**Hand-over after the visit to the toy customer**

They want a STEM cleaning robot kit for children of eight and up: a small rolling robot with a perforated building deck, round which a powered brush swings. It teaches gears and circuits and sweeps crumbs and paper scraps aside on tables and hard floors. No suction or bin.

- **Volume:** 50,000 kits a year.
- **Cost:** works cost of 6 euros at most, without the cell.
- **Building:** no tools, glue or soldering for the child. Anything greased, screwed or soldered may come ready built. The child wires the circuit, and wrong wiring must do no harm.
- **To be seen:** gears, switch contacts and cell.
- **Deck:** it must take the customer's existing plug-in modules. These need 5.2 mm round holes, 3 mm deep, on a 12.5 mm grid. At every second crossing both ways there is a 16.5 mm square pocket instead, 6 mm deep.
- **Supply:** one AA cell (IEC LR6, up to 14.5 x 50.5 mm), 1.5 V, changed by hand. It draws about 0.9 W and runs for 2.5 hours.
- **Sweeping:** 20 to 40 rounds a minute on a fresh cell, with a swept path at least 40 mm wide. Standing still, the robot must sweep within a 400 mm circle.
- **Moving:** it should wander about by itself. No steering or set path is needed.
- **Height:** 110 mm at most, to pass under low furniture.
- **Mass:** 250 g at most with the cell.
- **Rough hands:** children will hold the brush back or push it round. The drive must take 0.08 N m at the axis about which the brush swings, powered or not.
- **Looks:** a face at the front and playful parts on the other sides, which the child can turn as they like when building.
- **Standards:** EN 71 and EN IEC 62115, so a blocked motor must not overheat.

**Design reasoning**

**What the brush asks of everything else**

1. **Start from the drag.** I allow 29 g for the brush and what hangs with it. At a friction of 0.8 it drags with 0.029 x 9.81 x 0.8 = 0.23 N. About 136 mm from the centre that is 0.031 N m. The hand load of 0.08 N m is the worst case.

2. **One motor sweeps and moves the robot.** A second motor for driven wheels would double the 0.6 A draw. A cell that gives 1.5 Ah would then last 1.25 hours, not 2.5. So the brush's reaction shoves the deck about on four free casters. The price is a wandering path that depends on the floor.

**Getting the brush round the deck**

3. **Arm above, brush hung outside.** The deck's rounded corner lies 95 mm from the centre and the brush's rim has a 29 mm radius, so the brush's centre must stay beyond 124 mm. A low arm would hit casters and ornaments. The arm therefore runs 91 mm above the floor, 98 mm out to a pivot, and an S-shaped crank carries the brush another 40 mm out and down. Full reach is 98 + 40 + 29 = 167 mm.

4. **The crank floats and folds.** The output bearings have 0.25 mm of play and stand 28 mm apart, which lets the arm's tip rise or sink by 0.25 / 28 x 98 = 0.9 mm. A rigid hanger would lift the brush or press it down, so the upper pin floats by 0.75 mm either way, and the crank rocks a little in its play, which adds about 2 mm at the brush. The crank also folds 20 degrees either way, to give when it is knocked. Without stops, drag could fold it past 57 degrees, where the brush meets the deck's corner. At 20 degrees 12 mm remain there, and 10 mm beside the casters.

5. **The arm is an open ABS channel**, 10 mm wide and 7.5 high. The drag acts about 90 mm below it and twists it, so eleven diagonal ribs brace the open side.

**Slowing a 1.5 V motor to 30 rounds a minute**

6. **Worm first, then two spur stages.** A size 130 motor turns at about 5,400 rpm under load. Spur stages of 3:1 alone would need five (3^5 = 243). A worm on 20 teeth, then 12:36 and 14:42, gives 20 x 3 x 3 = 180:1 and 30 rpm. The motor lies on its flats, 15 mm high, so its cover's roof lies only 43 mm above the deck.

7. **Torque.** At 0.6 A, of which 0.2 A is idle current, the arm gets 0.4 x 0.00127 x 180 x 0.35 = 0.032 N m. That just covers the 0.031 N m of drag, but friction and efficiency are estimates. On a fresh cell the motor would stall at 0.088 N m.

8. **A clutch below the worm.** The worm can't be driven backwards, so a hand on the brush would load the teeth. A push of 5 N at 138 mm is 0.69 N m, or 66 N on a tooth at 10.5 mm radius. Over a face of 4.6 mm at module 0.5 (form factor 0.35) that is 82 MPa, too much for acetal, which yields at about 65. So the second gear is in two pieces: four spring arms click round a ring of twelve notches. Slip is estimated at 0.055 N m greased and 0.08 dry. At 0.08 N m the tooth sees 7.6 N and under 10 MPa.

9. **Plain bearings.** Cost rules out ball bearings, and 30 rpm doesn't need them. Two gears turn on 2 mm stainless pins. The output gear is moulded with its shaft and runs in the case.

**A deck that takes the modules**

10. **Nine rows of holes each way.** The gear case reaches 48.6 mm forward of the centre, so the grid runs four pitches each way. The 139.2 mm ABS deck also takes the cell holder and the switch, 50 mm to either side. Slots in the pocket floors let the gear case latch.

11. **Casters beside the skirt.** Brackets clip over the skirt. Each ornament's peg is pressed into its bracket at a chosen heading, and its barbed prongs hold the fork from above, so one push fixes both. The trail is only 1 mm, so the casters don't steer themselves. The face's eyes are 16 mm across and sit 17 mm to either side of its peg, so that it can be turned to any heading. Turned sideways, eyes of 26.4 mm set 22 mm out at the same height would dip 3.2 mm below the deck's rim and stand about 5 mm in the crank's way. The smaller ones pass 40.3 - 38.3 = 2 mm over the rim. Where they come nearest to the crank, 107 mm from the centre, they reach 55.1 mm above the floor and its underside passes at 58.5, which leaves 3.4 mm. The price is a less bold face.

**Wiring by small hands**

12. **Spring terminals.** Three close-wound springs twist up through deck holes, and their tails clamp the leads under the deck, clear of the arm. No lead crosses a moving joint.

13. **The fuse sits inside the cell holder**, ahead of anything the child wires. A short past the motor leaves 0.47 ohm, so 1.5 / 0.47 = 3.2 A flows against a 1.3 A trip.

14. **The switch breaks the loop** with a bronze bridge over two brass strips. A well under the cell lets a fingertip lift it out.

**Making**

- At 50,000 a year all plastic pieces but the eyes' stickers are injection moulded. Cost steers their shapes to moulds without slides: in the fork, cheek and cradle each hold half of the axle, so the mould halves form the hole between them. The arm needs one slide and the tail two; the worm, the output gear and the split pegs need cores that draw first.
- ABS: deck, brackets, forks, arm and crank; see-through ABS: gear case.
- PC: wheels, ornaments, brush cap, cell holder and switch. TPE: brush disc, with 75 bristles.
- Gears: PA6 against acetal, since unlike plastics wear each other less.
- Contacts and strips: stamped brass, nickel plated or tinned. Bridge: stamped phosphor bronze.
- Springs and terminals: plated spring wire. Gear pins: cut stainless wire. Eye stickers: die-cut PET film.
- Bought: motor, capacitor, fuse, six 2 x 8 tapping screws, 26 AWG wire for six leads, cell.

**Assembly**

*At the factory*
1. Press the worm on the motor, solder the capacitor and leads, lay the motor in the upper case and screw on its cover from inside.
2. Stand the pins and output gear in the lower case, add the other gears and grease them. Close with four screws from below.
3. Fit contacts and fuse in the holder. Fill the switch and bond its cover. Stick the eyes on the face.

*By the child*
1. Snap the gear case into the deck and push on the brackets.
2. Spring the wheels into the forks, push the forks up and press in the ornaments.
3. Press in holder and switch, twist in the terminals and wire the loop.
4. Snap brush, crank and arm together, press the arm on its hexagon and put in the cell.

**Check against the brief**

| Target | Verdict |
|---|---|
| 50,000 a year | met: moulding, stamping and wire forming all suit it |
| 6 euros | not costed, which must be done before release; served by one motor, plain bearings, no circuit board and few slides |
| No tools, glue or solder | met for the child's steps, which all snap, press, twist or clamp; forces to be tried with children |
| Wrong wiring harmless | fuse ahead of all child-made joints; to be tested |
| Works visible | met: see-through cases |
| Module grid | met: 5.2 mm holes, 3 mm deep, 12.5 mm apart; 16.5 mm pockets, 6 mm deep |
| AA cell, 0.9 W | size met: 14.6 mm between ribs, and a 50.5 mm cell leaves the spring 5 mm; 1.5 V x 0.6 A is calculated, current to be measured |
| 2.5 hours | to be tested; needs 1.5 Ah at 0.6 A, about all that an alkaline AA gives; if it falls short, the brush must drag less |
| 20 to 40 rounds a minute, fresh cell | met by calculation: 30; about 19 once the cell is down to 1.2 V |
| Path 40 mm | met: 48 mm over the bristles |
| Sweeps tables and floors | to be tested; nothing stops the robot at a table's edge, so the customer must be asked what is wanted there |
| 400 mm circle | met: 334 mm |
| 110 mm high | met: 99.4 mm |
| 250 g | estimated at 201 g; to be weighed |
| 0.08 N m | teeth hold by calculation; clutch to be tested |
| Wanders | to be tested |
| Face and turnable ornaments | met by calculation: at every heading the face clears the deck by 2 mm and the crank by about 3, a tail blade the crank by about 2 |
| EN 71, EN IEC 62115 | missed for a blocked motor, which the fuse alone may let overheat (see weak spots); the rest to be tested |

**Weak spots**

The model lacks one thing that is needed before release: the motor's thermal cut-out.

- The robot may barely move on a slippery floor if all casters point at the middle. It may spin on the spot if they all lie along its sides. If trials confirm this, the forks need more trail, so that the casters swing round.
- If the clutch runs dry and the cell is down to 1.2 V, the motor stalls at about 0.067 N m, before the clutch slips. It then draws 1.0 A, under the fuse's trip. That case needs a heat test.
- A fresh cell drives 1.3 A through a jammed motor, right at the trip current. As the fuse may sit out both this case and the dry clutch, the motor needs a thermal cut-out on its can before release. The heat test must set its temperature. Its seat and the run of its leads have to be worked out too, as the motor cover leaves only 0.2 mm over the can and under 5 mm beside it. It also takes a share of the 6 euros.
- The crank passes only about 2 mm over a tail blade that points outward. Play and sag must be added up; if they use up the gap, the blades must be shortened.

design.py (build123d, millimetres) builds the pieces and their assembly, and ends with product, the parts list, where each made piece names the folder of its shop programs. Its other words: bodies: what moves as one, the first standing still; joins: how the copies of a body hold; joints: a tree, each at 0 in the pose drawn; holds_by: the pair that keeps a setting, or hand, or load; lifted: off the floor for this move; stops: copies that meet at the end of a range; couples: gears, screws, belts and cables; followers: pushed along until they touch; cables: drawn only; order: each copy with the way it comes from, and how far; show: about six seconds of the product at work; limbs: a latch, tab or flap that bends as part of its piece; yearly: how many are made in a year; spec: the ratings, loads, sizes and flows of such a product; turn: leaves its place by turning; drives: what moves each axis; tools: tool points with their payload. Part 1 of 2:

FILE: design.py
"""STEM cleaning robot kit: a geared motor swings a brush round a perforated deck that stands on four casters."""
from math import acos, atan2, cos, degrees, hypot, pi, radians, sin, tan

from build123d import *


DRAFT = 0.6
WALL = 1.3
PRESS = 0.06  # on the diameter, in moulded push fits
RING = 0.24  # the bead behind a split push fit; its core is drawn first, so that the legs spring inward out of the mould
LEAD_IN = 0.4

# Base
PITCH, HOLE_D, HOLE_DEPTH = 12.5, 5.2, 3
BASE_W, BASE_R, BASE_WALL, BASE_CHAMFER = 139.2, 7.5, 1.4, 6
SKIRT_Z, DECK_Z, BORDER_H = 11, 38, 0.3
PANEL_W, PANEL_EAR_AT, PANEL_EAR_R = 113, 54.5, 7
POCKET_W, POCKET_R, POCKET_DEPTH, POCKET_SLOT, POCKET_WALL = 16.5, 4, 6, (7, 2.6), 1.1
FLUTE_W, FLUTE_DEPTH, FLUTES_AT, FLUTE_IN, FLUTE_Z = 5, 0.4, (24.5, 34.5), 57.5, 26.5
LATCH_Z, LATCH_H, LATCH_W, LATCH_TOP_W, LATCH_DEPTH = 15.1, 3, 11, 30, 2

# Brackets and casters
CASTER_AT, SHELF_Z, SHELF_T, SHELF_W, SHELF_OUT, SHELF_BLEND = 85.3, 31.3, 1.7, 24, 7.7, 0.6
PLATE_Z, PLATE_T, PLATE_W, PLATE_TOP_W, PLATE_NOTCH_W = 8.8, 1.7, 46, 40, 14
TONGUE_GAP = 26  # between the two tongues behind the skirt, which leaves the barb room to spring
GUSSET_AT, GUSSET_Z, GUSSET_T = 10, 16.5, 2
BOSS_D, BOSS_Z = 11, 25.3
SLEEVE_D, SLEEVE_Z, STEM_D, STEM_BORE, STEM_PLAY, CATCH_Z = 8.3, 22.5, 6, 4.1, 0.2, 21.2  # the fork turns in a sleeve under the boss, and stands on its end
PLUG_D, PLUG_L, PLUG_T = HOLE_D + 0.1, 2.7, 1.6  # each ornament is pressed into the shelf, and keeps the heading that it is given
PRONG_SPAN, PRONG_SLIT, PRONG_BARB, PRONG_HEAD_L = 3.7, 1.2, 0.5, 1.6  # the fork hangs on the ornament's prongs, and turns round them
FORK_W, FORK_SPAN, FORK_T, FORK_TOP, FORK_R, FORK_LEAN = 11.8, 15, 1.6, 22.6, 6.4, 3
CRADLE_OUT, CRADLE_TOP, CRADLE_DRAFT, TRAIL = 9.4, 11, 2, 1
CRADLE_RAMP, CRADLE_RAMP_ANGLE = 1, 30  # the axle's ends ride up these ramps and spread the cheeks
WHEEL_D, WHEEL_W, AXLE_D, AXLE_L, AXLE_PLAY, AXLE_CHAMFER = 14.4, 8, 5.4, 17.8, 0.3, 0.6

# Ornaments, with heights from the bracket's shelf
EYE_X, EYE_Z, EYE_D, EYE_BORE, EYE_FRONT, EYE_FLOOR, EYE_STEP, EYE_BACK = 17, 17, 16, 12.2, 1.9, 1.4, 5, 8  # the eyes clear deck and crank at every heading
STICKER_D, STICKER_T = 11.2, 0.2
SNOUT_Z, SNOUT_D, SNOUT_FRONT, SNOUT_BACK, SNOUT_FOOT = 11.7, 11.4, 4, 7.5, 6.4
NOSE_D, NOSE_TIP = 9.6, 16.8
CLAW_FOOT_D, CLAW_HUB_Z, CLAW_HUB_D, CLAW_BEADS = 12, 16.4, 9.2, (5.6, 10)
JAW = [(0, 13.2), (5, 13.2), (11, 18), (11, 29.6), (6, 33.8), (3.1, 34), (3.1, 30.8), (6, 29), (6, 21.8), (4, 20.4), (0, 20.4)]
JAW_RIB = [(3, 15.4), (5, 15), (9.9, 18.7), (9.9, 29), (5.7, 32.7), (4.2, 32.8), (4.2, 31.3), (7.1, 29.5), (7.1, 21.1), (3, 18.6)]
MAST_SPAN, MAST_T, ROTOR_Z, ROTOR_HUB_D = 8.4, 1.7, 25, 9.4
BLADE = [(1.2, 16.6), (-0.4, 19.8), (-4.4, 16), (-5.7, 10), (-3.4, 2)]

# Gear case, with heights from the deck
CASE_W, CASE_FRONT, CASE_REAR, CASE_R = 34.6, -48.6, 17.3, 3.8
CASE_L, CASE_Y = CASE_REAR - CASE_FRONT, (CASE_REAR + CASE_FRONT) / 2
SEAM_Z, TOP_Z, COVER_Z, DOME_Z, COLLAR_Z = 21, 28, 43, 43.5, 46
DOME_R, DOME_BLEND, COLLAR_D, MOUTH_Y = 16.7, 11.6, 14.6, -15.6
COVER_W, COVER_DRAFT, BAND_L, COVER_CORNER_R = 32.8, 2.5, 2.9, 4
CASE_BLEND, SEAM_CHAMFER = 1.2, 0.3
COVER_FLUTES, CASE_RIBS = (-25.5, -31.5, -37.5), (-36.5, -30, -23.5, -8, -1.5, 5)
PLUGS = [(-PITCH, -PITCH), (PITCH, -PITCH)]
HOOK_W, HOOK_X, HOOK_BARB, FLANGE_X, FLANGE_L = 6, 20.55, 0.75, 21.3, 19
CASE_SCREWS = [(s * (CASE_W / 2 - 4), y) for s in (-1, 1) for y in (CASE_FRONT + 4, CASE_REAR - 4)]
COVER_SCREWS = [(-12.7, -31.5), (12.7, -31.5)]
SCREW_D, SCREW_L, SCREW_HEAD_D, SCREW_PILOT, SCREW_CLEAR, SCREW_SEAT_Z = 2, 8, 3.8, 1.6, 2.3, 17.5
DOWEL_Y, DOWEL_D = -14, 2.7
LEAD_GRIP = 1.05  # each lead is squeezed in a notch of this size where it leaves motor cover, holder or switch

# Size 130 can motor
MOTOR_D, MOTOR_FLATS, MOTOR_L, MOTOR_NOSE_D, MOTOR_NOSE_L, MOTOR_TAIL_D, MOTOR_TAIL_L = 20, 15, 25, 6, 1.6, 10, 2
MOTOR_SHAFT_D, MOTOR_SHAFT_L, MOTOR_Y, MOTOR_Z, TAG_X, TAG_DROP = 2, 9.5, -17.8, 34, 2.4, 5.3
MOTOR_OHMS, MOTOR_IDLE_AMPS, MOTOR_RPM_PER_VOLT, MOTOR_NM_PER_AMP = 0.68, 0.2, 6670, 0.00127
VOLTS, RUN_AMPS, EFFICIENCY = 1.5, 0.6, 0.35
LOOP_OHMS = MOTOR_OHMS + 0.15 + 0.14 + 0.06 + 0.12  # with cell, fuse, cell spring, and leads and contacts

# Greased gear train: worm 1:20, then 12:36 and 14:42
MODULE, PRESSURE_ANGLE, THINNING, SHIFT = 0.5, 20, 0.04, 0.25
WHEEL_TEETH, FIRST_PINION, SECOND_TEETH, SECOND_PINION, OUTPUT_TEETH = 20, 12, 36, 14, 42
RATIO = WHEEL_TEETH * SECOND_TEETH / FIRST_PINION * OUTPUT_TEETH / SECOND_PINION
WORM_PITCH_D, WORM_L, WORM_Y, WORM_LEAD = 4.8, 8, -15.2, pi * MODULE
PIN_D, PIN_L, PIN_Z, PIN_SEAT, GEAR_BORE, PIN_BOSS_D, END_PLAY = 2, 34, 7, 3, 2.15, 4, 0.4
FACE_W, OUTPUT_Z, SECOND_Z, FIRST_Z = 4, 15, 20.7, 20.3
JOURNAL_D, JOURNAL_PLAY, JOURNAL_Z, BUSH_Z, HEX_AF, HEX_Z, HEX_HEAD_L, HEX_SLIT = 7.2, 0.25, 10, 38.5, 6, 42.9, 2, (1.3, 8)

# Slip clutch in the second gear: two pairs of opposed spring arms in a ring of shallow notches, alike both ways
CLUTCH_H, CLUTCH_HUB_D, CLUTCH_ARM_R, CLUTCH_ARM_T, CLUTCH_ARM_H, CLUTCH_ARC, CLUTCH_SPOKE = 3, 5, 5.6, 0.8, 2.2, 75, 1.8
NOTCHES, NOTCH_CREST_R, NOTCH_ROOT_R, DETENT_R, DETENT_AT = 12, 6.55, 7.2, 0.9, 6.16
WHEEL_SLEEVE_D, WHEEL_SLEEVE_TOP, THRUST_D, THRUST_H = 4.2, 31, 8, 0.3  # the second wheel's long bearing, and the face that runs under the upper case's saddle

RUN_TORQUE, STALL_TORQUE = ((amps - MOTOR_IDLE_AMPS) * MOTOR_NM_PER_AMP * RATIO * EFFICIENCY for amps in (RUN_AMPS, VOLTS / LOOP_OHMS))
SLIP_TORQUE, DRY_SLIP_TORQUE = 0.055, 0.08
ARM_RPM = (VOLTS - RUN_AMPS * LOOP_OHMS) * MOTOR_RPM_PER_VOLT / RATIO


def polar(r, angle):
    return r * cos(radians(angle)), r * sin(radians(angle))


def lean(height, draft=DRAFT):
    return abs(height) * tan(radians(draft))


FIRST_CENTRES = MODULE * (FIRST_PINION + SECOND_TEETH) / 2 + 0.05
SECOND_CENTRES = MODULE * (SECOND_PINION + OUTPUT_TEETH) / 2 + 0.05
PIN_A = (-(WORM_PITCH_D + MODULE * WHEEL_TEETH) / 2 - 0.05, -11)
REACH_A = hypot(*PIN_A)
PIN_B = polar(SECOND_CENTRES, degrees(atan2(PIN_A[1], PIN_A[0]) + acos((REACH_A**2 + SECOND_CENTRES**2 - FIRST_CENTRES**2) / (2 * REACH_A * SECOND_CENTRES))))

# Arm, crank and brush, with heights from the floor
ARM_L, ARM_Z, ARM_W, ARM_H, ARM_PAST = 98, 91, 10, 7.5, 6.2
HEAD_W, HEAD_FRONT, HEAD_BACK, WELL_W, SOCKET_D, SOCKET_Z = 11.4, 4.6, 10.6, 7.4, 9.6, 82.2
THROW, CRANK_W, CRANK_T, CRANK_R, CRANK_SLOPE, CRANK_KNEE_Z = 40, 11, 2.6, 16, 24, 68.8
COLLAR_DISC_D, COLLAR_DISC_T = 14.2, 2
PIVOT_D, PIVOT_PLAY, FLOAT = 4.4, 0.2, 1.5  # the crank's two solid journals
SNAP_D, SNAP_W, SNAP_SLIT, SNAP_LEG, SNAP_HEAD_D, SNAP_HEAD_L = 4.1, 2.2, 2.1, 6.8, 5.4, 1.7  # two thin legs beyond each journal, strained 1.6% on the way in
WING_D, WING_ARC, CRANK_FOLD = 6.4, 50, 20  # two wings on the upper journal meet the ends of their pockets at this fold either way
LEDGE_Z, CRANK_LEDGE_Z, SLIDE_X = ARM_Z + WALL, 93.7, ARM_L - SOCKET_D / 2 - 0.5
ARM_RIBS, ARM_RIB_T, ARM_RIB_PITCH = 11, 1.05, 7.7  # diagonals that keep the open arm from twisting under the brush's drag
CAP_D, CAP_Z, CAP_TOP, CAP_FLANGE_D, CAP_FLANGE_T, CAP_WALL, CHANNEL_W, CHANNEL_Z = 53.2, 12, 25.7, 55, 1.2, 2, 9, 24
EJECTOR_D, EJECTOR_AT = 4.5, 17.5
DISC_D, DISC_Z, DISC_TOP, BRISTLE_D = 58, 7.4, 14.8, 1.8
CAP_HUB_D, DISC_WELL_D, DISC_WELL_Z, DISC_BEAD = 8.2, 10, 9.2, 0.75
BRISTLE_RINGS = [(23.2, 30), (17.4, 22), (11.6, 15), (5.8, 8)]

# Cell holder for IEC LR6 (AA), with heights from the deck
CELL_D, CELL_L, CELL_Y = 14.3, 50.3, -23
TRAY_W, TRAY_L, TRAY_Z, TRAY_TOP, TRAY_CORNER, TRAY_WINDOW = 17.4, 62.2, 8.5, 26, 2.2, (24, 16)
FOOT_W, FOOT_L, FOOT_POSTS = 11, 60.4, 17.2
FINGER_D, FINGER_Z = 13.4, 8.7  # a fingertip reaches through a window into this well, and lifts the cell past the lips
LEAD_EXITS = [(0, -FOOT_L / 2), (-2.6, FOOT_L / 2)]
DECK_PEG_L, DECK_PEG_SLIT, LIP_Z, LIP_L, LIP_BARB, CELL_PLAY = 4.8, (1.3, 3), 20.1, 7, 0.55, 0.3
CELL_Z = TRAY_Z + WALL + CELL_D / 2
CONTACT_Y, CONTACT_T, CONTACT_W, CONTACT_H, CONTACT_TAG, DIMPLE_D, DIMPLE_H = 28.2, 0.3, 11, 12.4, (2, 5), 2, 0.9
CELL_SPRING_D, CELL_SPRING_WIRE, CELL_SPRING_COILS, CELL_SPRING_FREE = 4.9, 0.5, 4, 8
CELL_SPRING_L = CONTACT_Y + CELL_Y
TAG_BARB = 0.4
FUSE_W, FUSE_L, FUSE_T, FUSE_LEGS, FUSE_WIRE, FUSE_Y, FUSE_END = 6.9, 8, 3, 5.1, 0.5, 12.8, 19

# Slide switch, with heights from the deck
SWITCH_W, SWITCH_L, SWITCH_FOOT_L, SWITCH_FLOOR, SWITCH_TOP, SWITCH_CORNER = 13.4, 34, 32, 10.5, 15.2, 3
KNOB_D, KNOB_TOP, KNOB_Y, SWITCH_TRAVEL, SWITCH_WALL, SLIDER_W, SLIDER_L = 5.6, 20, -2, 3, 1.1, 10.7, 12.4
# Detent: a nub on each of the slider's two springs clicks over a ridge in the cover at half travel, with 3 N and a strain of 1.1%; at both ends they rest unstrained
CLICK_X, CLICK_T, CLICK_SLOT, CLICK_ROOT, NUB_AT, NUB_R, CLICK_LIFT, CLICK_FLANK = 4.38, 1.05, 1, -3.5, (4.75, 5.4), 0.75, 0.55, 35
STRIP_T, STRIP_W, STRIP_FROM, STRIP_TO, STRIP_HOLE, SWITCH_PIN_D = 0.3, 5.4, 4.5, 15, 2.8, 2.6
STRIP_TAG_X, STRIP_TAG_L, SWITCH_EXIT_X = 4.1, 2.6, 1.8
BRIDGE_T, BRIDGE_W, BRIDGE_FLAT, BRIDGE_LEG, BRIDGE_TOE, BRIDGE_R, BRIDGE_ANGLE, BRIDGE_HOLE = 0.1, 4, 2.4, 4.6, 0.4, 0.6, 20, 1.5
BRIDGE_FREE = 5.5  # degrees by which each leg is bent further than it sits: 0.45 at its foot, 0.4 N
STRIP_Z, SWITCH_ROOF = SWITCH_FLOOR + STRIP_T, SWITCH_TOP - 1.2
SLIDER_Z = STRIP_Z + BRIDGE_T + BRIDGE_LEG * sin(radians(BRIDGE_ANGLE)) + (2 * BRIDGE_R + BRIDGE_T) * (1 - cos(radians(BRIDGE_ANGLE)))

# Spring terminals and leads
TERMINAL_D, TERMINAL_TIP_D, TERMINAL_WIRE = 5.6, 3.9, 0.4
TERMINAL_WAIST_D = HOLE_D + 0.04  # the head winds down as it is twisted through a deck hole from below, and opens again, so that the waist is held both ways
TAIL_COILS, WAIST_COILS, HEAD_COILS, TAPER_COILS = 34, 8, 4, 18.5
TERMINAL_BELOW = (TAIL_COILS + WAIST_COILS + 1) * TERMINAL_WIRE
LEAD_D = 1.3

HOLDER_X, SWITCH_X = 4 * PITCH, -4 * PITCH
TERMINALS = [(PITCH, 4 * PITCH), (0, 4 * PITCH), (-PITCH, 4 * PITCH)]
ARM_ANGLE, CRANK_ANGLE = 195.2, 203
CRANK_SWING = [way * CRANK_FOLD + ARM_ANGLE - CRANK_ANGLE for way in (-1, 1)]
CASTERS = {"front": (0, 168), "right": (90, 23), "rear": (180, 34), "left": (270, 141)}  # side, swivel
HEADINGS = {"front": -10, "right": 23, "rear": 34, "left": 141}  # of the ornaments

CUT = Mode.SUBTRACT
UP = (Align.CENTER, Align.CENTER, Align.MIN)


def post(d, z0, z1, mode=Mode.ADD, draft=DRAFT):
    """A round boss or core pin at each current location: d across at z0, narrowing by its draft toward z1."""
    radii = (d / 2, d / 2 - lean(z1 - z0, draft))
    with Locations((0, 0, min(z0, z1))):
        if draft:
            Cone(*(radii if z1 > z0 else radii[::-1]), abs(z1 - z0), align=UP, mode=mode)
        else:
            Cylinder(d / 2, abs(z1 - z0), align=UP, mode=mode)


def prism(outline, z0, z1, mode=Mode.ADD, draft=DRAFT):
    """An outline drawn on XY, extruded from z0 to z1 at each current location and narrowing by its draft."""
    way = 1 if z1 > z0 else -1
    solid = extrude(outline, abs(z1 - z0), dir=(0, 0, way), mode=Mode.PRIVATE).solid()
    if draft:
        solid = solid.draft(solid.faces().filter_by(Plane.XY, reverse=True), Plane.XY, way * draft)
    add(solid.moved(Location((0, 0, z0))), mode=mode)


def pad(width, length, r=0, corner=0):
    """A rectangle with rounded or chamfered corners."""
    with BuildSketch(mode=Mode.PRIVATE) as outline:
        Rectangle(width, length)
        if corner:
            chamfer(outline.vertices(), corner)
        if r:
            fillet(outline.vertices(), r)
    return outline.sketch


def cross(span, thickness):
    with BuildSketch(mode=Mode.PRIVATE) as outline:
        Rectangle(span, thickness)
        Rectangle(thickness, span)
    return outline.sketch


def lead_in(d, z, way):
    """Chamfers the mouth, at z, of a bore that runs up (1) or down (-1)."""
    post(d + 2 * LEAD_IN, z, z + way * (LEAD_IN + 0.2), CUT, 45)


def both_sides(half):
    """A symmetric polygon from its +x half."""
    return [*half, *[(-x, y) for x, y in half[::-1] if x]]


def lid_shape(inset):
    """The base as a plain solid, inset from its outer faces."""
    knee = DECK_Z + BORDER_H - BASE_CHAMFER - inset * tan(pi / 8)
    top = DECK_Z + BORDER_H - inset
    less = inset + lean(knee - SKIRT_Z)
    with BuildPart(mode=Mode.PRIVATE) as shape:
        prism(pad(BASE_W - 2 * inset, BASE_W - 2 * inset, BASE_R - inset), SKIRT_Z, knee)
        prism(pad(BASE_W - 2 * less, BASE_W - 2 * less, BASE_R - less), knee, top, draft=45)
    return shape.part


def latch_recess(grow=0):
    """The recess in the middle of the front skirt. Its foot is the slot that a bracket's barb catches in"""
    with BuildPart(mode=Mode.PRIVATE) as recess:
        with BuildSketch(Plane(origin=(0, -BASE_W / 2 + LATCH_DEPTH + grow, LATCH_Z)).rotated((90 - DRAFT, 0, 0))):
            Polygon(*both_sides([(LATCH_W / 2 + grow, LATCH_H if grow else 0), (LATCH_W / 2 + grow, LATCH_H + 0.1),
                                 (LATCH_TOP_W / 2 + grow, DECK_Z - LATCH_Z - 2)]), align=None)
        extrude(amount=LATCH_DEPTH + grow + 1)
    return recess.part


def make_base():
    grid = [(i, j) for i in range(-4, 5) for j in range(-4, 5)]
    pockets = [(i * PITCH, j * PITCH) for i, j in grid if i % 2 and j % 2]
    holes = [(i * PITCH, j * PITCH) for i, j in grid if not (i % 2 and j % 2)]
    floor = DECK_Z - POCKET_DEPTH
    with BuildPart(mode=Mode.PRIVATE) as flutes:
        with BuildSketch(Plane.XY.offset(FLUTE_Z)):
            with Locations(*[(s * x, -BASE_W / 2) for x in FLUTES_AT for s in (-1, 1)]):
                SlotOverall(BASE_W - 2 * FLUTE_IN, FLUTE_W, rotation=90)
        extrude(amount=DECK_Z)
        with BuildSketch(Plane.XZ):
            with Locations(*[(s * x, DECK_Z) for x in FLUTES_AT for s in (-1, 1)]):
                SlotOverall(2 * (DECK_Z - FLUTE_Z - 0.1), FLUTE_W - 0.1, rotation=90)
        extrude(amount=BASE_W, mode=Mode.INTERSECT)
        add(lid_shape(FLUTE_DEPTH), mode=CUT)
    with BuildPart(mode=Mode.PRIVATE) as room:
        add(lid_shape(BASE_WALL))
        with PolarLocations(0, 4):
            add(latch_recess(WALL), mode=CUT)
    with BuildPart() as base:
        add(lid_shape(0))
        add(room.part, mode=CUT)
        with PolarLocations(0, 4):
            add(latch_recess(), mode=CUT)
            add(flutes.part, mode=CUT)
        with BuildSketch(Plane.XY.offset(DECK_Z)):
            Rectangle(PANEL_W, PANEL_W)
            with GridLocations(2 * PANEL_EAR_AT, 2 * PANEL_EAR_AT, 2, 2):
                Circle(PANEL_EAR_R)
        extrude(amount=BORDER_H, mode=CUT)
        with Locations(*holes):
            post(HOLE_D + 2, DECK_Z - 1, DECK_Z - HOLE_DEPTH, draft=0)
        with Locations(*pockets):
            prism(pad(POCKET_W + 2, POCKET_W + 2, POCKET_R + 1), DECK_Z - 1, floor - POCKET_WALL)
            prism(pad(POCKET_W, POCKET_W, POCKET_R), DECK_Z, floor, CUT)
            prism(pad(POCKET_W + 1, POCKET_W + 1, POCKET_R + 0.5), DECK_Z, DECK_Z - 0.7, CUT, 45)
        with BuildSketch(Plane.XY.offset(floor)):
            with Locations(*pockets):
                with PolarLocations(POCKET_W / 2 - lean(POCKET_DEPTH) - POCKET_SLOT[1] / 2, 4):
                    Rectangle(POCKET_SLOT[1], POCKET_SLOT[0])
        extrude(amount=-POCKET_WALL, mode=CUT)
        with Locations(*holes):
            post(HOLE_D, DECK_Z, DECK_Z - HOLE_DEPTH, CUT, 0)
            post(HOLE_D + 0.6, DECK_Z, DECK_Z - 0.5, CUT, 45)
    return base.part


SKIRT_Y = CASTER_AT - BASE_W / 2  # the skirt's outer face, seen from a caster's axis
BARB_Z, BARB_OUT = LATCH_Z + 0.25, 0.7
STEM_FOOT_D = STEM_D + 2 * lean(SHELF_Z - PLUG_L - SLEEVE_Z)


def plate_notch():
    """The gap in a bracket's foot, through which the mould forms the barb's underside."""
    with BuildPart(mode=Mode.PRIVATE) as notch:
        with Locations((0, SKIRT_Y)):
            prism(pad(PLATE_NOTCH_W + 0.3, 10), PLATE_Z - 1, BARB_Z, draft=1)
    return notch.part


def make_bracket():
    """The origin is on the floor under the caster's axis; the base lies toward +y."""
    under = SHELF_Z - SHELF_T
    back = SKIRT_Y - 0.02
    back_top = back - lean(SHELF_Z - SKIRT_Z)
    tongue = SKIRT_Y + BASE_WALL + 0.08
    with BuildPart() as bracket:
        with BuildSketch(Plane.YZ):  # plate, and the channel that the skirt stands in
            Polygon((back - PLATE_T + lean(SKIRT_Z - PLATE_Z), PLATE_Z), (tongue + 1.4, PLATE_Z), (tongue + 1.3, BARB_Z - 0.1), (tongue + 0.5, BARB_Z - 0.1),
                    (tongue + 0.05, BARB_Z - 0.9), (tongue, SKIRT_Z), (back, SKIRT_Z), (back_top, SHELF_Z), (back_top - PLATE_T, SHELF_Z), align=None)
        extrude(amount=PLATE_W, both=True)
        with BuildSketch(Plane.XZ) as plate:
            Polygon(*both_sides([(PLATE_W / 2 + 0.2, PLATE_Z), (PLATE_TOP_W / 2, SHELF_Z)]), align=None)
            fillet(plate.vertices(), 1.6)
        extrude(amount=-CASTER_AT, mode=Mode.INTERSECT)
        add(plate_notch(), mode=CUT)
        with Locations((0, tongue + 1)):
            prism(pad(TONGUE_GAP, 3), BARB_Z + 1, SKIRT_Z, CUT)
        with BuildSketch(Plane.XY.offset(under)) as shelf:
            Polygon(*both_sides([(SHELF_W / 2, -SHELF_OUT), (SHELF_W / 2, back_top - PLATE_T + 0.3),
                                 (PLATE_TOP_W / 2 - 1.8, back_top - PLATE_T + 0.3), (PLATE_TOP_W / 2 - 1.8, back_top - 0.5)]), align=None)
            corners = shelf.vertices().group_by(Axis.Y)
            fillet(corners[0], 8)
            fillet([v for v in shelf.vertices().group_by(Axis.Y)[-2] if abs(v.X) < SHELF_W / 2 + 1], 5.5)
            with Locations((0, -SHELF_OUT - 1)):
                Circle(2.5, mode=CUT)
        slab = extrude(amount=SHELF_T, mode=Mode.PRIVATE)
        add(slab.fillet(SHELF_BLEND, [edge for edge in slab.edges().group_by(Axis.Z)[-1] if edge.center().Y < back_top - PLATE_T]))
        with BuildSketch(Plane.YZ):
            Polygon((back - 1, GUSSET_Z), (back - 1, under + 0.5), (back - 10.8, under + 0.5), (back - 6.6, GUSSET_Z), align=None)
        gusset = extrude(amount=GUSSET_T, both=True, mode=Mode.PRIVATE)
        with BuildPart(mode=Mode.PRIVATE) as rib:
            add(gusset)
            prism(pad(GUSSET_T, 4 * SKIRT_Y), SHELF_Z, GUSSET_Z - 1, Mode.INTERSECT)
        with GridLocations(2 * GUSSET_AT, 0, 2, 1):
            add(rib.part)
        with BuildSketch(Plane.YZ):  # barb
            Polygon((back - 0.5, BARB_Z), (back + BARB_OUT, BARB_Z), (back + BARB_OUT, BARB_Z + 0.6), (back - 0.5, BARB_Z + 3.6), align=None)
        extrude(amount=LATCH_W / 2 - 0.1, both=True)
        post(BOSS_D, under, BOSS_Z)
        post(SLEEVE_D + 2 * lean(BOSS_Z - SLEEVE_Z), BOSS_Z, SLEEVE_Z)
        post(STEM_FOOT_D + STEM_PLAY, SLEEVE_Z, SHELF_Z - PLUG_L, CUT)
        post(HOLE_D, SHELF_Z - PLUG_L, SHELF_Z, CUT, 0)
        lead_in(STEM_D + 0.1, SLEEVE_Z, 1)
        lead_in(HOLE_D - 0.2, SHELF_Z, -1)
    return bracket.part


AXLE_Z = WHEEL_D / 2


def fork_arch(inset, z0):
    """The fork's section across its rolling direction, inset from the outside, down to z0."""
    half = FORK_SPAN / 2 - inset
    way = -1 if inset else 1
    with BuildSketch(Plane.YZ, mode=Mode.PRIVATE) as arch:
        Polygon(*both_sides([(half + lean(AXLE_Z - z0, FORK_LEAN), z0), (half - lean(FORK_TOP - inset - AXLE_Z, FORK_LEAN), FORK_TOP - inset)]), align=None)
        fillet(arch.vertices().group_by(Axis.Y)[-1], FORK_R - inset)
    return arch.sketch


def round_end(d, length, draft, shift=0):
    """A half circle about the axle, and flanks that run up (or down) from it, close in by their draft and end shifted along x."""
    r, far = d / 2, d / 2 - lean(length, draft)
    with BuildSketch(Plane.XZ.shift_origin((TRAIL, 0, AXLE_Z)), mode=Mode.PRIVATE) as outline:
        with BuildLine():
            ThreePointArc((-r, 0), (0, -r if length > 0 else r), (r, 0))
            Polyline((r, 0), (shift + far, length), (shift - far, length), (-r, 0))
        make_face()
    return outline.sketch


def fork_side():
    """The fork's outline along its axle: it leans from the axle to the stem."""
    return round_end(FORK_W, BOSS_Z - AXLE_Z, DRAFT, -TRAIL)


def make_fork():
    """The origin is on the floor under the stem; the axle lies along y."""
    bore = AXLE_D + AXLE_PLAY
    with BuildPart(mode=Mode.PRIVATE) as cradles:
        extrude(fork_side(), CRADLE_OUT, both=True)
        extrude(round_end(bore, CRADLE_TOP, -CRADLE_DRAFT), FORK_SPAN, both=True, mode=CUT)
        with BuildSketch(Plane.YZ):
            Polygon(*both_sides([(CRADLE_OUT - lean(AXLE_Z, CRADLE_DRAFT), 0), (CRADLE_OUT, AXLE_Z), (CRADLE_OUT - 0.1, CRADLE_TOP - 1.2), (FORK_SPAN / 2 - 0.5, CRADLE_TOP + 0.6)]), align=None)
        extrude(amount=FORK_W, both=True, mode=Mode.INTERSECT)
        extrude(fork_arch(0, 0), FORK_W, both=True, mode=CUT)
        with BuildSketch(Plane.YZ):
            with Locations((0, AXLE_Z - FORK_W / 2)):
                Trapezoid(FORK_SPAN + 2 * (CRADLE_RAMP + 0.2), FORK_W / 2, 90 - CRADLE_RAMP_ANGLE, align=(Align.CENTER, Align.MIN))
        extrude(amount=FORK_W, both=True, mode=CUT)
    with BuildPart() as fork:
        extrude(fork_arch(0, AXLE_Z - 2), FORK_W, both=True)
        post(BOSS_D, FORK_TOP - 5, BOSS_Z - 0.2)
        extrude(fork_side(), FORK_SPAN, both=True, mode=Mode.INTERSECT)
        extrude(round_end(bore, -AXLE_Z, -4), FORK_SPAN, both=True, mode=CUT)
        extrude(fork_arch(FORK_T, 0), FORK_W, both=True, mode=CUT)
        add(cradles.part)
        post(SLEEVE_D + 0.55, BOSS_Z, SLEEVE_Z, CUT)
        post(STEM_FOOT_D, SLEEVE_Z, SHELF_Z - PLUG_L - 0.2)
        chamfer(fork.edges().group_by(Axis.Z)[-1], 0.3)
        post(STEM_BORE, CATCH_Z, SHELF_Z - PLUG_L, CUT)
        post(PRONG_SPAN + 2 * PRONG_BARB + 0.6, FORK_TOP - FORK_T - 2, CATCH_Z, CUT)  # the ornament's barbs catch on this step
    return fork.part


def make_wheel():
    """Its axle lies along z."""
    hub = FORK_SPAN / 2 - FORK_T - 0.35
    with BuildPart() as wheel:
        with BuildSketch(Plane.XZ) as half:
            Polygon((0, 0), (WHEEL_D / 2, 0), (WHEEL_D / 2 - 0.1, WHEEL_W / 2), (5.3, WHEEL_W / 2), (5.2, 1.2), (3.6, 1.2), (3.4, hub),
                    (AXLE_D / 2, hub), (AXLE_D / 2 - 0.05, AXLE_L / 2 - AXLE_CHAMFER), (AXLE_D / 2 - 0.7, AXLE_L / 2), (1.45, AXLE_L / 2), (1.3, 0.8), (0, 0.8), align=None)
            fillet(half.vertices().sort_by(Axis.X)[-2], 1.2)
        revolve(axis=Axis.Z)
        mirror(about=Plane.XY)
    return wheel.part


def ornament_peg():
    """A cross that is pressed into the bracket's shelf, and two barbed prongs that keep the fork from dropping out"""
    edge, catch = PRONG_SPAN / 2, CATCH_Z - SHELF_Z - 0.2
    tip = catch - PRONG_HEAD_L
    with BuildPart(mode=Mode.PRIVATE) as peg:
        with BuildSketch(Plane.XZ):
            Polygon((0, 0.5), (PLUG_D / 2, 0.5), (PLUG_D / 2, 0.3 - PLUG_L), (PLUG_D / 2 - 0.3, -PLUG_L), (edge, -PLUG_L),
                    (edge, catch), (edge + PRONG_BARB, catch), (edge + PRONG_BARB, catch - 0.3), (edge, tip), (0, tip), align=None)
        revolve(axis=Axis.Z)
        with BuildPart(mode=Mode.PRIVATE) as webs:
            prism(cross(2 * PLUG_D, PLUG_T), 0.5, -PLUG_L, draft=0)
            with GridLocations(PLUG_D + PRONG_SLIT, 0, 2, 1):
                prism(pad(PLUG_D, PLUG_T), -PLUG_L, tip, draft=0)
        add(webs.part, mode=Mode.INTERSECT)
    add(peg.part)


def make_face_mask():
    """The origin is on the peg's axis, on the shelf; the nose points to -y."""
    with BuildPart(mode=Mode.PRIVATE) as eye:  # drawn looking along z
        post(EYE_D, 0, EYE_FRONT, draft=6)
        post(EYE_D, 0, -EYE_STEP, draft=1)
        post(EYE_D - 0.8, -EYE_STEP, -EYE_BACK, draft=1)
        post(EYE_BORE, EYE_FRONT, -EYE_FLOOR, CUT, 3)
        post(EYE_D - 3.2, -EYE_BACK, -EYE_FLOOR - WALL, CUT, 2)
        with PolarLocations(EYE_D / 2 - 1, 8, 22.5):
            prism(pad(6, 3.2), EYE_FRONT, EYE_FRONT - 0.6, CUT, 45)
        with PolarLocations(EYE_BORE / 2, 8, 22.5):
            prism(pad(1.2, 1.6), EYE_FRONT, 0.5 - EYE_FLOOR, CUT, 2)
    with BuildSketch() as snout:
        with Locations((0, SNOUT_Z)):
            Circle(SNOUT_D / 2)
        Polygon(*both_sides([(SNOUT_FOOT / 2, 0), (SNOUT_D / 2 - 0.2, SNOUT_Z - 1.2)]), align=None)
    with BuildSketch() as hollow:
        with Locations((0, SNOUT_Z)):
            Circle(SNOUT_D / 2 - WALL)
        Polygon(*both_sides([(SNOUT_FOOT / 2 - 1.1, WALL + 0.2), (SNOUT_D / 2 - WALL - 0.2, SNOUT_Z - 0.9)]), align=None)
    with BuildPart(mode=Mode.PRIVATE) as mask:
        prism(snout.sketch, 0, SNOUT_FRONT, draft=1)
        prism(snout.sketch, 0, -SNOUT_BACK, draft=1)
        with Locations((0, SNOUT_Z)):
            post(NOSE_D, SNOUT_FRONT, NOSE_TIP, draft=2.5)
        fillet(mask.edges().group_by(Axis.Z)[-1], 1.6)
        rise = degrees(atan2(EYE_Z - SNOUT_Z, EYE_X))
        for side in (rise, 180 - rise):
            with Locations(Location((0, SNOUT_Z), side)):
                with Locations((7.2, 0)):
                    prism(pad(6.4, 4.4), 0, -EYE_STEP + 0.5, draft=1)
                with Locations((7.6, 0)):
                    prism(pad(1.6, 6.4, 0.7), 0, -EYE_STEP - 0.4, draft=1)
        with Locations((-EYE_X, EYE_Z), (EYE_X, EYE_Z)):
            add(eye.part)
        prism(hollow.sketch, -SNOUT_BACK, SNOUT_FRONT - WALL, CUT, 1)
        with Locations((0, SNOUT_Z)):
            post(NOSE_D - 2.4, SNOUT_FRONT - WALL - 0.5, NOSE_TIP - WALL, CUT, 2.5)
    with BuildPart() as face:
        add(mask.part, rotation=(90, 0, 0))
        ornament_peg()
    return face.part


def make_eye_sticker():
    with BuildPart() as sticker:
        Cylinder(STICKER_D / 2, STICKER_T, align=UP)
    return sticker.part


def make_claw():
    """The origin is on the peg's axis, on the shelf; the jaws lie in the XZ plane."""
    with BuildSketch() as jaws:
        Polygon(*both_sides(JAW[1:-1]), align=None)
    with BuildSketch() as rib:
        Polygon(*JAW_RIB, align=None)
    with BuildPart(mode=Mode.PRIVATE) as half:  # drawn lying flat
        prism(jaws.sketch, 0, 1.5, draft=4)
        prism(rib.sketch, 1.5, 2.2, draft=20)
        with Locations((0, 7.6)):
            prism(pad(10, 13), 0, 1.2, draft=3)
        with Locations(*[(3.9, z) for z in CLAW_BEADS]):
            prism(pad(4.2, 3, 1.3), 0, 2.5, draft=14)
        mirror(about=Plane.YZ)
        with Locations((0, CLAW_HUB_Z)):
            post(CLAW_HUB_D, 0, 3.1, draft=5)
            post(CLAW_HUB_D - 3, 3.1, 1.5, CUT, 5)
            post(3.2, 1.5, 2.7, draft=10)
    with BuildPart() as claw:
        add(half.part, rotation=(90, 0, 0))
        mirror(about=Plane.XZ)
        with BuildSketch(Plane.XZ) as foot:
            Polygon((0, -0.05), (CLAW_FOOT_D / 2, 0.1), (CLAW_FOOT_D / 2, 1.8), (0, 2), align=None)
            fillet(foot.vertices().group_by(Axis.X)[-1], 0.5)
        revolve(axis=Axis.Z)
        ornament_peg()
    return claw.part


def make_tail():
    """The origin is on the peg's axis, on the shelf; the blades lie along y."""
    with BuildSketch() as blade:
        with BuildLine():
            Spline(*BLADE)
            Polyline(BLADE[-1], (0.4, 0), BLADE[0])
        make_face()
    with BuildPart() as tail:
        prism(cross(MAST_SPAN + 2 * lean(ROTOR_Z), MAST_T + 2 * lean(ROTOR_Z)), ROTOR_Z, 0)
        with PolarLocations(0, 2):
            prism(blade.sketch, ROTOR_Z, ROTOR_Z + 1.2, draft=0)
        post(ROTOR_HUB_D, ROTOR_Z, ROTOR_Z + 2.4, draft=4)
        post(4.6, ROTOR_Z + 2.4, ROTOR_Z + 4.4, draft=12)
        post(2, ROTOR_Z + 4.4, ROTOR_Z + 1.4, CUT, 3)
        ornament_peg()
    return tail.part


def case_outline(z, inset=0):
    """The gear case's plan at height z."""
    less = lean(z) + inset
    return pad(CASE_W - 2 * less, CASE_L - 2 * less, CASE_R - less).moved(Location((0, CASE_Y)))


HOOK_Z = -POCKET_DEPTH - POCKET_WALL - 0.2


def make_lower_case():
    """The origin is on the deck, on the arm's axis."""
    with BuildPart(mode=Mode.PRIVATE) as hook:
        with BuildSketch(Plane.XZ):
            Polygon((HOOK_X - 1.5, 0), (HOOK_X - 1.2, HOOK_Z - 2), (HOOK_X - 0.2, HOOK_Z - 2), (HOOK_X + HOOK_BARB, HOOK_Z - 0.4),
                    (HOOK_X + HOOK_BARB, HOOK_Z), (HOOK_X, HOOK_Z), (HOOK_X - 0.15, 0), align=None)
        extrude(amount=HOOK_W, both=True)
        prism(pad(3 * HOOK_X, HOOK_W), 0, HOOK_Z - 2, Mode.INTERSECT)
    with BuildPart(mode=Mode.PRIVATE) as plug:
        prism(pad(POCKET_W - 0.2, POCKET_W - 0.2, POCKET_R), 0, 0.6 - POCKET_DEPTH, draft=1.2)
        prism(pad(POCKET_W - 2.6, POCKET_W - 2.6, POCKET_R - 1.2), 0.6 - POCKET_DEPTH, 0, CUT)
        with Locations((POCKET_W / 2, 0)):
            prism(pad(5, HOOK_W + 2.6), 0.6 - POCKET_DEPTH, 0, CUT)
        with Locations((-PITCH, 0)):
            add(hook.part)
    with BuildPart(mode=Mode.PRIVATE) as rib:
        with BuildSketch(Plane(origin=(CASE_W / 2 + 0.4, 0, 0), x_dir=(0, 1, 0), z_dir=(1, 0, lean(1)))):
            with Locations((0, 0)):
                Trapezoid(4.2, 14.5, 90 - DRAFT, align=(Align.CENTER, Align.MIN))
            with Locations((0, 14.5)):
                Circle(2.1 - lean(14.5))
        extrude(amount=-0.8)
        split(bisect_by=Plane.XY.offset(CASE_BLEND))
    with BuildPart() as case:
        prism(case_outline(0), 0, SEAM_Z)
        fillet(case.edges().group_by(Axis.Z)[0], CASE_BLEND - 0.05)
        chamfer(case.edges().group_by(Axis.Z)[-1], SEAM_CHAMFER)
        with Locations(*[(0, y) for y in CASE_RIBS]):
            with PolarLocations(0, 2):
                add(rib.part)
        with BuildSketch() as flange:
            with Locations((0, -PITCH)):
                RectangleRounded(2 * FLANGE_X, FLANGE_L, 2.4)
                with GridLocations(2 * (HOOK_X - 0.15 + 1), 0, 2, 1):
                    Rectangle(2, HOOK_W + 0.6, mode=CUT)
        extrude(amount=WALL)
        prism(case_outline(SEAM_Z, 1.2), SEAM_Z, WALL, CUT)
        with Locations(Location(PLUGS[0], 180), Location(PLUGS[1], 0)):
            add(plug.part)
        with Locations(*CASE_SCREWS):
            post(6.8, WALL, SEAM_Z)
            post(SCREW_HEAD_D + 0.7, 0, SCREW_SEAT_Z, CUT)
            post(SCREW_CLEAR, SEAM_Z, SCREW_SEAT_Z, CUT)
            post(4.1, SEAM_Z, SEAM_Z - 1.1, CUT, 0)
        for pin, top in ((PIN_A, FIRST_Z), (PIN_B, OUTPUT_Z - 0.5)):
            with Locations(pin):
                post(PIN_BOSS_D + 2 * lean(top), WALL, top)
                post(PIN_D + 0.04 + 2 * lean(top - PIN_Z - PIN_SEAT), top, PIN_Z + PIN_SEAT, CUT)
                post(PIN_D + 0.04, PIN_Z + PIN_SEAT, PIN_Z, CUT, 0)
                lead_in(PIN_D - 0.2, top, -1)
        with Locations(PIN_A):
            post(PIN_D + 0.2, 0, PIN_Z - WALL, CUT)
        post(JOURNAL_D + 3.1, WALL, OUTPUT_Z)  # the output's lower bearing
        post(JOURNAL_D + JOURNAL_PLAY, OUTPUT_Z, WALL, CUT)
        lead_in(JOURNAL_D + JOURNAL_PLAY, OUTPUT_Z, -1)
    return case.part


def dome_shape(inset):
    """The dome and the tunnel that runs forward from it, inset from the outside."""
    with BuildPart(mode=Mode.PRIVATE) as dome:
        with BuildSketch(Plane.XZ) as half:
            Polygon((0, TOP_Z - 2), (DOME_R - inset, TOP_Z - 2), (DOME_R - inset - lean(DOME_Z - TOP_Z, 1), DOME_Z - inset), (0, DOME_Z - inset), align=None)
            fillet(half.vertices().group_by(Axis.Y)[-1].sort_by(Axis.X)[-1], DOME_BLEND - inset)
        revolve(axis=Axis.Z, revolution_arc=180)
        extrude(dome.faces().filter_by(Plane.XZ), -MOUTH_Y, dir=(0, -1, 0))
    return dome.part


def shoulder_shape(inset):
    """The square shoulder that rises from the case's sides to the motor cover."""
    with BuildPart(mode=Mode.PRIVATE) as shoulder:
        prism(case_outline(SEAM_Z, inset), SEAM_Z, COVER_Z)
        with BuildSketch(Plane.YZ) as side:
            Polygon((CASE_FRONT, SEAM_Z), (CASE_REAR, SEAM_Z), (CASE_REAR, TOP_Z - inset), (-10.6 - inset, TOP_Z - inset), (-14.2 - inset, 40 - inset),
                    (MOUTH_Y, 40 - inset), (MOUTH_Y, TOP_Z - inset), (CASE_FRONT, TOP_Z - inset), align=None)
            fillet([v for v in side.vertices() if abs(v.X + 10.6 + inset) < 0.01], 4 + inset)
        extrude(amount=CASE_W, both=True, mode=Mode.INTERSECT)
    return shoulder.part


MOUTH = Plane(origin=(0, MOUTH_Y + 0.02, TOP_Z)).rotated((90 - DRAFT, 0, 0))
BED_Z = MOTOR_Z - MOTOR_FLATS / 2


def cover_corners():
    """The seam between case and motor cover sweeps up to the mouth on both sides; this is what lies under its curve."""
    with BuildPart(mode=Mode.PRIVATE) as corners:
        with BuildSketch(Plane.YZ.offset(COVER_W / 2 - 2.2)):
            with Locations((MOUTH_Y - COVER_CORNER_R, TOP_Z + COVER_CORNER_R - 0.1)):
                Rectangle(COVER_CORNER_R + 0.5, COVER_CORNER_R + 0.1, align=(Align.MIN, Align.MAX))
                Circle(COVER_CORNER_R, mode=CUT)
        extrude(amount=3)
        mirror(about=Plane.YZ)
    return corners.part


def make_upper_case():
    """The origin is on the deck, on the arm's axis."""
    under = TOP_Z - 1.2
    bed_y = MOTOR_Y - MOTOR_L / 2
    with BuildPart(mode=Mode.PRIVATE) as corners:
        prism(case_outline(SEAM_Z), SEAM_Z, COVER_Z)
        prism(case_outline(SEAM_Z, 1.2), SEAM_Z, COVER_Z, CUT)
        add(cover_corners(), mode=Mode.INTERSECT)
    with BuildPart() as case:
        add(shoulder_shape(0))
        add(dome_shape(0))
        post(COLLAR_D + 0.2, DOME_Z - 3, COLLAR_Z, draft=1)
        fillet(case.edges().group_by(Axis.Z)[-1], 0.6)
        with Locations((0, -8.6)):
            prism(pad(2.6, 3.6), DOME_Z - 0.5, DOME_Z + 0.9)
        with Locations((0, DOWEL_Y)):
            post(DOWEL_D, DOME_Z - 0.5, DOME_Z + 0.7, draft=4)
        add(shoulder_shape(1.2), mode=CUT)
        add(dome_shape(WALL), mode=CUT)
        with BuildSketch(MOUTH):
            Rectangle(2 * CASE_W, 20, align=(Align.CENTER, Align.MIN))
        extrude(amount=5, mode=CUT)
        add(corners.part)
        with Locations(*CASE_SCREWS):
            post(6.2, under + 0.5, SEAM_Z)
            post(4, SEAM_Z, SEAM_Z - 1, draft=5)
            post(SCREW_PILOT, SEAM_Z - 1, under - 0.2, CUT)
        with Locations((0, bed_y - 0.55)):  # the motor's bed, cradles and nose wall
            prism(pad(18.6, MOTOR_L + 1.5), under + 0.5, BED_Z - 1.2)
        with Locations((0, MOTOR_Y + 0.5)):
            prism(pad(18.6, 1.2), under + 0.4, BED_Z - 1.2)
        with Locations((0, MOTOR_Y - 4), (0, MOTOR_Y - MOTOR_L + 4)):
            prism(pad(COVER_W - 3.2, 1.3), TOP_Z - 0.5, MOTOR_Z - 1, draft=2)
        with Locations((0, MOTOR_Y + 0.75)):
            prism(pad(9, 1.4), TOP_Z - 0.5, MOTOR_Z + 1)
        with BuildSketch(Plane.XZ.offset(-MOTOR_Y - 0.05)):
            with Locations((0, MOTOR_Z)):
                Circle(MOTOR_D / 2 + 0.05)
                Rectangle(MOTOR_D + 1, MOTOR_FLATS, mode=Mode.INTERSECT)
        extrude(amount=MOTOR_L + 0.1, mode=CUT)
        with BuildSketch(Plane.XZ.offset(-MOTOR_Y)):
            with Locations((0, MOTOR_Z)):
                Circle(MOTOR_NOSE_D / 2 + 0.05)
                Trapezoid(MOTOR_NOSE_D + 0.1, 3, 105, align=(Align.CENTER, Align.MIN))
        extrude(amount=-2, mode=CUT)
        with Locations(PIN_A):
            post(MODULE * (WHEEL_TEETH + 2) + 0.8, BED_Z - 1.3, TOP_Z, CUT, 0)
        with Locations((PIN_B[0], (MOUTH_Y + MOTOR_Y) / 2)):  # a saddle over the second wheel's thrust face keeps the clutch together
            prism(pad(THRUST_D - 1, MOUTH_Y - MOTOR_Y - 0.1), under + 0.4, SECOND_Z + FACE_W + THRUST_H + 0.3)
        with Locations(PIN_B):
            post(WHEEL_SLEEVE_D + 0.8, SECOND_Z + FACE_W, TOP_Z, CUT, 0)
        with Locations(*COVER_SCREWS):
            post(SCREW_CLEAR, under, TOP_Z, CUT, 0)
        with BuildPart(mode=Mode.PRIVATE) as bosses:  # they hold the gear pins' upper ends
            for pin, low in ((PIN_A, MOTOR_Z + FACE_W / 2 + 0.3 + END_PLAY), (PIN_B, MOTOR_Z + 4)):
                with Locations(pin):
                    post(PIN_BOSS_D + 0.1, DOME_Z, low)
                    post(PIN_D + 0.04, low, PIN_Z + PIN_L + 0.2, CUT, 0)
                    lead_in(PIN_D - 0.1, low, 1)
            add(dome_shape(WALL / 2), mode=Mode.INTERSECT)
        add(bosses.part)
        post(COLLAR_D - 0.6, DOME_Z - 1, HEX_Z - 1.8)  # the output's upper bearing
        post(JOURNAL_D + 2.8, HEX_Z - 1.8, BUSH_Z)
        post(COLLAR_D - 2.8, COLLAR_Z, HEX_Z - 0.5, CUT, 2)
        post(JOURNAL_D + JOURNAL_PLAY, BUSH_Z, HEX_Z, CUT)
        lead_in(JOURNAL_D - 0.1, BUSH_Z, 1)
    return case.part

def make_motor_cover():
    """The origin is on the deck, on the arm's axis."""
    front = CASE_FRONT + 0.8
    length = MOUTH_Y - front
    roof = COVER_Z - WALL

    def hood(inset):
        with BuildPart(mode=Mode.PRIVATE) as shape:
            with Locations((0, front + length)):
                prism(pad(COVER_W - 2 * inset, 2 * (length - inset), 3 - inset), TOP_Z, COVER_Z - inset, draft=COVER_DRAFT)
            fillet(shape.edges().group_by(Axis.Z)[-1], 1.8 - inset)
            split(bisect_by=Plane(origin=(0, MOUTH_Y - WALL, TOP_Z)).rotated((90 + DRAFT, 0, 0)))
        return shape.part

    with BuildPart(mode=Mode.PRIVATE) as flutes:
        with BuildSketch(Plane.YZ):
            with Locations(*[(y, COVER_Z) for y in COVER_FLUTES]):
                Trapezoid(4.4, 9.6, 88, align=(Align.CENTER, Align.MIN), rotation=180)
        extrude(amount=COVER_W, both=True)
        fillet(flutes.edges().filter_by(Axis.X).group_by(Axis.Z)[0], 1.5)
        with BuildSketch():
            with Locations(*[(s * 16, y) for y in COVER_FLUTES for s in (-1, 1)]):
                RectangleRounded(15, 4.6, 1.6)
        extrude(amount=COVER_Z, mode=Mode.INTERSECT)
        add(hood(0.3), mode=CUT)
    with BuildPart() as cover:
        add(hood(0))
        add(flutes.part, mode=CUT)
        with Locations((0, front + length / 2 - 0.7)):
            prism(pad(COVER_W + 0.8, length - 0.6, 3.2), TOP_Z, TOP_Z + 1.5, draft=8)
        with BuildPart(mode=Mode.PRIVATE) as band:
            with BuildSketch(Plane.XZ) as end:
                with Locations((0, TOP_Z)):
                    Trapezoid(COVER_W + 0.9, DOME_Z - TOP_Z, 90 - COVER_DRAFT, align=(Align.CENTER, Align.MIN))
                fillet(end.vertices().group_by(Axis.Y)[-1], 2.2)
            extrude(amount=CASE_L)
            split(bisect_by=MOUTH.offset(0.02))
            split(bisect_by=MOUTH.offset(BAND_L), keep=Keep.BOTTOM)
        add(band.part)
        with BuildSketch(Plane.XY.offset(COVER_Z)) as emblem:
            with Locations((0, COVER_FLUTES[1] + 0.3)):
                Trapezoid(13, 9, 74)
                Trapezoid(8.4, 5.6, 76, mode=CUT)
            fillet(emblem.vertices(), 0.8)
        extrude(amount=-0.3, mode=CUT)
        add(hood(WALL), mode=CUT)
        add(cover_corners(), mode=CUT)
        with BuildSketch(Plane.XZ.offset(-MOUTH_Y - 1)) as arch:  # the worm and its wheel reach through here
            with Locations((0, TOP_Z)):
                Trapezoid(COVER_W - 4, 11, 88, align=(Align.CENTER, Align.MIN))
            fillet(arch.vertices().group_by(Axis.Y)[-1], 6)
        extrude(amount=3, mode=CUT)
        with Locations((0, DOWEL_Y - 0.5)):
            post(6.6, DOME_Z, DOME_Z + 1.3, draft=8)
        with Locations((0, DOWEL_Y)):
            post(DOWEL_D + 0.2, DOME_Z, DOME_Z + 1.3, CUT, 0)
        with Locations(*COVER_SCREWS):
            post(4.4, roof + 0.3, TOP_Z)
            post(SCREW_PILOT, TOP_Z, TOP_Z + SCREW_L, CUT)
        with Locations(*[(x * 1.14, y) for x, y in COVER_SCREWS]):
            prism(pad(1.5, 3), roof - 0.6, TOP_Z)
        with Locations((0, MOTOR_Y - 4), (0, MOTOR_Y - MOTOR_L + 4)):  # pads on the motor's flat
            prism(pad(10, 1.2), roof + 0.3, MOTOR_Z + MOTOR_FLATS / 2, draft=0)
        with BuildSketch(Plane.XZ.offset(-front - 2)):
            with Locations((0, TOP_Z)):
                RectangleRounded(5, 2 * LEAD_GRIP, 0.5)
        extrude(amount=3, mode=CUT)
    return cover.part


def make_motor():
    """Size 130: the front face is at z = 0, the shaft points to +z, and the tags lie toward +y."""
    with BuildPart() as motor:
        with BuildSketch():
            Circle(MOTOR_D / 2)
            Rectangle(MOTOR_D + 1, MOTOR_FLATS, mode=Mode.INTERSECT)
        extrude(amount=-MOTOR_L)
        post(MOTOR_NOSE_D, 0, MOTOR_NOSE_L, draft=0)
        post(MOTOR_TAIL_D, -MOTOR_L, -MOTOR_L - MOTOR_TAIL_L, draft=0)
        with Locations((-TAG_X, TAG_DROP, -MOTOR_L - 0.9), (TAG_X, TAG_DROP, -MOTOR_L - 0.9)):
            Box(1.6, 0.3, 1.8)
        post(MOTOR_SHAFT_D + 0.04, MOTOR_NOSE_L, -MOTOR_L, CUT, 0)
    return motor.part


def make_motor_shaft():
    with BuildPart() as shaft:
        post(MOTOR_SHAFT_D, MOTOR_SHAFT_L, 0.1 - MOTOR_L, draft=0)
        chamfer(shaft.edges().group_by(Axis.Z)[-1], 0.2)
    return shaft.part


def make_capacitor():
    """Axial, 100 nF, with its wires bent round the motor's tail to the tags; in the motor's coordinates."""
    r = hypot(TAG_X + 0.8, TAG_DROP)
    with BuildPart() as capacitor:
        with Locations(Location((0, 0, -MOTOR_L - 1.1), (0, 0, -90))):
            Torus(r, 0.22, align=None)
        with Locations((0, TAG_DROP + 1, -MOTOR_L - 1)):
            Box(2 * TAG_X + 1.6, 4, 2, mode=CUT)
        with Locations((0, -r, -MOTOR_L - 1.1)):
            Cylinder(1, 4, rotation=(0, 90, 0))
    return capacitor.part


def teeth(count, shift=0):
    """An involute outline with a tooth on +x."""
    angle = radians(PRESSURE_ANGLE)
    pitch = MODULE * count / 2
    base, tip, root = pitch * cos(angle), pitch + MODULE * (1 + shift), pitch - MODULE * (1.25 - shift)
    start = max(base, root)

    def flank(r, side):
        roll = acos(base / max(r, base))
        half = (pi / 2 + 2 * shift * tan(angle) - THINNING / MODULE) / count + tan(angle) - angle - tan(roll) + roll
        return polar(r, side * degrees(half))

    with BuildLine(mode=Mode.PRIVATE) as tooth:
        for side in (-1, 1):
            ThreePointArc(*[flank(r, side) for r in (start, 0.6 * start + 0.4 * tip, tip)])
            if root < base:
                Line(flank(root, side), flank(base, side))
        Line(flank(tip, -1), flank(tip, 1))
        Line(flank(root, 1), Vector(flank(root, -1)).rotate(Axis.Z, 360 / count))
    return Face(Wire([edge.rotate(Axis.Z, 360 * k / count) for k in range(count) for edge in tooth.edges()]))


def make_worm():
    """Single start, right hand. The groove crosses +x at z = 0."""
    pitch = WORM_PITCH_D / 2
    tip, root = pitch + MODULE, pitch - 1.25 * MODULE
    half = [(r, WORM_LEAD / 4 + THINNING / 2 + lean(1, PRESSURE_ANGLE) * (r - pitch)) for r in (root, tip + 0.1)]
    with BuildPart(mode=Mode.PRIVATE) as groove:
        with BuildSketch(Plane.XZ):
            Polygon(*half, *[(r, -z) for r, z in half[::-1]], align=None)
        sweep(path=Helix(WORM_LEAD, WORM_LEAD, pitch, mode=Mode.PRIVATE), is_frenet=True)
    with BuildPart() as worm:
        Cylinder(tip, WORM_L, align=UP, rotation=(0, 0, 40))
        chamfer(worm.edges().filter_by(GeomType.CIRCLE), 0.6)
        for turn in range(-1, int(WORM_L / WORM_LEAD) + 1):
            with Locations((0, 0, turn * WORM_LEAD)):
                add(groove.part, mode=CUT)
        post(MOTOR_SHAFT_D - 0.05, 0, WORM_L, CUT, 0)
        lead_in(MOTOR_SHAFT_D - 0.3, 0, 1)
    return worm.part


def make_worm_wheel():
    """The worm's wheel above, the first pinion below; heights from the deck."""
    low, hub = MOTOR_Z - FACE_W / 2, SECOND_Z + FACE_W + 2 * END_PLAY
    with BuildPart() as gear:
        prism(teeth(FIRST_PINION, SHIFT), FIRST_Z, hub, draft=0)
        post(MODULE * (FIRST_PINION + 2 + 2 * SHIFT) + 0.25, low, hub)
        prism(teeth(WHEEL_TEETH), low, low + FACE_W, draft=0)
        post(PIN_BOSS_D + 0.6, low + FACE_W, low + FACE_W + 0.3, draft=0)
        post(GEAR_BORE, FIRST_Z, low + FACE_W + 0.3, CUT, 0)
        lead_in(GEAR_BORE - 0.2, FIRST_Z, 1)
    return gear.part


def make_second_pinion():
    """The pinion below, the clutch's spring arms above; heights from the deck."""
    with BuildSketch() as arms:
        with BuildLine():
            CenterArc((0, 0), CLUTCH_ARM_R, -CLUTCH_ARC, 2 * CLUTCH_ARC)
        trace(line_width=CLUTCH_ARM_T)
        with Locations(polar(DETENT_AT, -CLUTCH_ARC), polar(DETENT_AT, CLUTCH_ARC)):
            Circle(DETENT_R)
        Rectangle(CLUTCH_ARM_R, CLUTCH_SPOKE, align=(Align.MIN, Align.CENTER))
    with BuildPart() as gear:
        prism(teeth(SECOND_PINION, SHIFT), OUTPUT_Z - 0.5, SECOND_Z, draft=0)
        post(CLUTCH_HUB_D, SECOND_Z, SECOND_Z + CLUTCH_H, draft=0)
        with PolarLocations(0, 2):
            prism(arms.sketch, SECOND_Z, SECOND_Z + CLUTCH_ARM_H, draft=0)
        post(GEAR_BORE, OUTPUT_Z - 0.5, SECOND_Z + CLUTCH_H, CUT, 0)
        lead_in(GEAR_BORE - 0.2, OUTPUT_Z - 0.5, 1)
    return gear.part


def make_second_wheel():
    """It lies over the pinion's spring arms and turns on the same pin; heights from the deck."""
    with BuildSketch() as notches:
        Polygon(*[polar(NOTCH_ROOT_R if k % 2 else NOTCH_CREST_R, 180 * k / NOTCHES) for k in range(2 * NOTCHES)], align=None)
    with BuildPart() as gear:
        prism(teeth(SECOND_TEETH, -SHIFT), SECOND_Z, SECOND_Z + FACE_W, draft=0)
        prism(notches.sketch, SECOND_Z, SECOND_Z + CLUTCH_H, CUT, 0)
        post(THRUST_D, SECOND_Z + FACE_W, SECOND_Z + FACE_W + THRUST_H, draft=0)
        post(WHEEL_SLEEVE_D + 0.1, SECOND_Z + FACE_W, WHEEL_SLEEVE_TOP)
        post(GEAR_BORE, SECOND_Z, WHEEL_SLEEVE_TOP, CUT, 0)
        lead_in(GEAR_BORE - 0.2, SECOND_Z + CLUTCH_H, 1)
    return gear.part


def ring_lobe(reach, z, way):
    """A bead that stands out to a radius of reach on the +y side of a split peg: a steep ramp at z, and a long lead-in beyond."""
    with Locations((0, 0.6)):
        post(2 * (reach - 0.6), z + way * 0.3, z - way * 0.1, draft=40)
        post(2 * (reach - 0.6), z + way * 0.3, z + way * 1.7, draft=24)


def hexagon(across_flats):
    with BuildSketch(mode=Mode.PRIVATE) as outline:
        RegularPolygon(across_flats / 2, 6, major_radius=False)
    return outline.sketch


def shaft_core(past=0):
    """The slit and bore in the output shaft's upper end, carried on past that end."""
    end = LEDGE_Z - DECK_Z + HEX_HEAD_L
    with BuildPart(mode=Mode.PRIVATE) as core:
        prism(pad(HEX_AF + 2, HEX_SLIT[0] + 2 * lean(past)), end + past, end - HEX_SLIT[1])
        post(2.8 + 2 * lean(past), end + past, HEX_Z - 2)
    return core.part
